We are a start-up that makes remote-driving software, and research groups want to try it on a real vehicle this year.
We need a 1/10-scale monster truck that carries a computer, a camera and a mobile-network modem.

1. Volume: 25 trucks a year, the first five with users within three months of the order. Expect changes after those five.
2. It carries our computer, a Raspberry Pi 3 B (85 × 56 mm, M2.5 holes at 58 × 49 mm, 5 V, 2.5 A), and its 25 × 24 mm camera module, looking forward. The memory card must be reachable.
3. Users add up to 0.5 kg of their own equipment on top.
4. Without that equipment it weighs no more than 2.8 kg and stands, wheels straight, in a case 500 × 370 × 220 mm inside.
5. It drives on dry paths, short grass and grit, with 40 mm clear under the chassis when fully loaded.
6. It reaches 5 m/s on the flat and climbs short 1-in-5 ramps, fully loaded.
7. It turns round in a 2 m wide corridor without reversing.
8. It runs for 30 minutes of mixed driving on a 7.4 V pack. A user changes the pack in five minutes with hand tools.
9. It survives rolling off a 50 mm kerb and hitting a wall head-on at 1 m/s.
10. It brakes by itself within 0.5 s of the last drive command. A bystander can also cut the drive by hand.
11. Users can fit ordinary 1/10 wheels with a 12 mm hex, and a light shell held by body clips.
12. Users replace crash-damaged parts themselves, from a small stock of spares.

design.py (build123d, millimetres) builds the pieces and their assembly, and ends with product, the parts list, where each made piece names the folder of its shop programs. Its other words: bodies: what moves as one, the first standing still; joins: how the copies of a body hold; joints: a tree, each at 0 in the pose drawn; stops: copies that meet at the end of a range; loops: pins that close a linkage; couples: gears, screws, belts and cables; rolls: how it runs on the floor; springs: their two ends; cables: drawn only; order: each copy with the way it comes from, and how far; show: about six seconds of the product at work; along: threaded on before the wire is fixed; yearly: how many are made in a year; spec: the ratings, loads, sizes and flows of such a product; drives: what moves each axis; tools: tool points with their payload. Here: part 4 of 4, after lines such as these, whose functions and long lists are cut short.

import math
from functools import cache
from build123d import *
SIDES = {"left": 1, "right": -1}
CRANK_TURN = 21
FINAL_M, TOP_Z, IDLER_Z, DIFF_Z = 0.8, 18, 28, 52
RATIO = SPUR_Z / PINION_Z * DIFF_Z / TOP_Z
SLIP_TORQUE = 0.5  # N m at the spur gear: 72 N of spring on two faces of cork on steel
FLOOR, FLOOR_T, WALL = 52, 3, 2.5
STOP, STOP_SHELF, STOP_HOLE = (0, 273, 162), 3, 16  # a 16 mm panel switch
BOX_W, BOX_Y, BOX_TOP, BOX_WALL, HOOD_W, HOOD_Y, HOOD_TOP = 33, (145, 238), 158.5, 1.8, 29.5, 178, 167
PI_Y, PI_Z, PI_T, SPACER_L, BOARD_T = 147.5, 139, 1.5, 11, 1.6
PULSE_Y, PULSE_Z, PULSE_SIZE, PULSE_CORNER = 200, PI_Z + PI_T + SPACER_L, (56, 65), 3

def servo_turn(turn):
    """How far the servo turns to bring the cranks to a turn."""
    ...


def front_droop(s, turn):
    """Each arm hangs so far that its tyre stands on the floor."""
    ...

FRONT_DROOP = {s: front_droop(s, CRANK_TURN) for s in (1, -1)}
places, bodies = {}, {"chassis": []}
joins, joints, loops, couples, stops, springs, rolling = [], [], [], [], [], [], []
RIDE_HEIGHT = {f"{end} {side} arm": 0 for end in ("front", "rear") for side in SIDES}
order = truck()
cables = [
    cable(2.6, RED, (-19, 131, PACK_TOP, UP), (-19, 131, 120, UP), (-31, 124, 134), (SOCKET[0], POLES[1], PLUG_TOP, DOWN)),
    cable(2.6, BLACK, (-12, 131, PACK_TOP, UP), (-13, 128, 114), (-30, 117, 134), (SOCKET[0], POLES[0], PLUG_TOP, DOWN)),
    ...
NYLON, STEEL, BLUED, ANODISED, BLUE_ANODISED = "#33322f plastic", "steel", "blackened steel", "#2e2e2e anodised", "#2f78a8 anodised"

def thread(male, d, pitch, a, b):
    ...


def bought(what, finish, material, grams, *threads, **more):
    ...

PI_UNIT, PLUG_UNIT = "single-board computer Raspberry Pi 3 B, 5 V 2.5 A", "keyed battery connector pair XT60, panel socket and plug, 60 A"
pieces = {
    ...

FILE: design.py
    "Stop button nut": bought("panel nut M16 x 1", "black plastic", "PA6", 1, thread(False, STOP_HOLE, 1, 0, 3)),
    "Stop label": bought("self-adhesive outdoor label 30 x 21, black on yellow: ON A SLOPE STAY WITHIN REACH. AFTER ANY STOP PRESS THIS BUTTON "
                         "AND CARRY TRUCK TO LEVEL GROUND", "#e0b41e plastic", "PVC", 0.2),
    "Current sensor": bought("Hall current sensor with an aperture, 35 A, 3.3 V", "black plastic", "PA6", 4),
    "Bump stop": bought("bump stop for a 3 mm shock shaft, 8 x 8, 70 Shore A", "black rubber", "rubber NBR", 0.4),
    "Spur bush": bought("sintered bronze bush 5 x 8 x 4", "bronze", "sintered bronze", 0.8),
    "Cross pin": bought("hardened and ground dowel pin ISO 8734 2 x 10, 60 HRC", STEEL, "bearing steel 100Cr6", 0.25),
    "Battery socket": bought(PLUG_UNIT, "black plastic", "PA6", 4),
    "Battery plug": bought(PLUG_UNIT, "black plastic", "PA6", 4),
    "Bullet plug": bought("insulated bullet connector pair 3.5 mm, 40 A", "#e8801a plastic", "PA6", 2),
    "Computer": bought(PI_UNIT, "#1f6b3a plastic", "FR4", 28),
    "Network socket": bought(PI_UNIT, STEEL, "steel", 6, inside="black plastic"),
    "USB socket": bought(PI_UNIT, STEEL, "steel", 5, inside="black plastic"),
    "USB plug": bought("USB cable with an angled type A plug", "#3a3a3a plastic", "PVC", 6),
    # The servo's and the controller's leads are cut to length, and these plugs are crimped on
    "Servo socket": bought("keyed connector JST XH 3-way, side entry, with its plug, 3 A", "white plastic", "PA6", 1),
    "Throttle socket": bought("keyed connector JST PH 3-way, side entry, with its plug, 2 A", "white plastic", "PA6", 0.6),
    "Supply socket": bought("keyed connector JST XH 5-way, side entry, with its plug, 3 A", "white plastic", "PA6", 1.5),
    "Header socket": bought("socket strip 2 x 20, 2.54 mm pitch", "black plastic", "PA6", 3),
    "Camera": bought("camera module 8 MP, 25 x 24 mm, 3.3 V", "#151515 plastic", "FR4", 3),
    "Modem": bought("USB mobile network modem 5 V 0.5 A", "#1b1b20 plastic", "ABS", 28),
    "Antenna": bought("swivel paddle antenna with SMA bulkhead lead", NYLON, "ABS", 9, thread(True, 6.35, 0.7, (0, 0, 0), (-WALL - 5, 0, 0))),
    "Antenna nut": bought("SMA bulkhead nut 1/4-36", "brass", "brass", 0.5, thread(False, 6.35, 0.7, 0, 2)),
    "Spacer": bought("hexagon spacer M2.5 x 11, male and female", "brass", "brass", 1.4, thread(True, 2.5, 0.45, 0, -5),
                     thread(False, 2.5, 0.45, SPACER_L, SPACER_L - 6)),
    "Foam insert": bought("open-cell tyre insert for 2.8 inch truck tyres", "grey plastic", "foam", 12),
    **{f"Bearing {size} {part} ring": {"bought": f"BEARING {size}"} for size in (685, 6800) for part in ("inner", "outer")},
    **{f"Screw {size}": {"bought": f"TAPPING {size}", "finish": BLUED if size != "2.9x16" else "zinc steel"}
       for size in ("2x6", "2.9x9.5", "2.9x13", "2.9x16", "2.9x25")},

    **{f"Screw {size}": {"bought": f"ISO7045 {size}", "finish": BLUED} for size in ("M2.5x6", "M2.5x8", "M2.5x20", "M3x6", "M3x8", "M3x10", "M3x12",
            "M3x25", "M3x30")},
    **{name: {"bought": what} for name, what in {
        "Sunk screw 3x10": "WOOD 3x10",
        "Sunk screw M3x8": "ISO10642 M3x8", "Sunk screw M3x12": "ISO10642 M3x12", "Set screw": "ISO4026 M3x4", "Lock nut": "ISO10511 M3",
        "Wheel nut": "ISO10511 M4", "Slipper nut": "ISO10511 M4",
        "Washer M4": "ISO7089 M4", "E-clip": "DIN6799 2.3", "Wheel pin": "ISO2338 2x10", "Nut M3": "ISO4032 M3", "Planet pin": "ISO2338 3x16",
        "Shaft seal": "ORING 3x1.5", "Cap seal": "ORING 8.5x1", "Cup buffer": "ORING 3x2", "Piston nut": "ISO4032 M2",
        "Insert M2.5": "INSERT M2.5x4", "Insert M3": "INSERT M3x5.7"}.items()},
}


def steered(turn):
    """The cranks at a turn, with the front arms following the caster so that the tyres stay on the floor."""
    return {**RIDE_HEIGHT, "steering": round(servo_turn(turn) - servo_turn(CRANK_TURN), 1),
            **{f"front {side} arm": round(FRONT_DROOP[s] - front_droop(s, turn) + 0.1, 1) for side, s in SIDES.items()}}


product = {
    "name": "Autonomous RC truck research platform",
    "yearly": 25,
    "pieces": pieces,
    "bodies": bodies,
    "joins": joins,
    "joints": joints,
    "loops": loops,
    "couples": couples,
    "stops": stops,
    "springs": springs,
    "cables": cables,
    "order": order,
    "drives": [{"joint": "steering", "by": ["Servo case-1", "Servo output-1"], "rated": 0.3, "peak": 0.6, "speed": 350},
               {"joint": "differential", "by": ["Motor can-1", "Motor rotor-1"], "rated": round(0.02 * RATIO * 0.9, 2),
                "peak": round(SLIP_TORQUE * DIFF_Z / TOP_Z * 0.9, 1), "speed": round(15000 * 6 / RATIO, -2)}],
    "tools": [{"on": "Computer lid-1", "at": [0, PULSE_Y, HOOD_TOP], "payload_kg": 0.5}],
    "rolls": {"along": [0, -1, 0], "wheels": rolling, "driven_by": "rear left wheel"},
    "show": [{"move": steered(0), "seconds": 0.6},
             {"move": steered(-CRANK_TURN), "seconds": 0.6},
             {"move": steered(0), "seconds": 0.6},
             {"move": {**steered(0), "differential": 540}, "seconds": 2.5, "steady": True},
             {"move": {**steered(0), "front left arm": 12, "rear right arm": 10}, "seconds": 0.5},
             {"move": {**steered(0), "front right arm": 12, "rear left arm": 10}, "seconds": 0.6},
             {"move": steered(CRANK_TURN), "seconds": 0.7}],
    "spec": {"grams": 2300, "volts": 7.4},
}
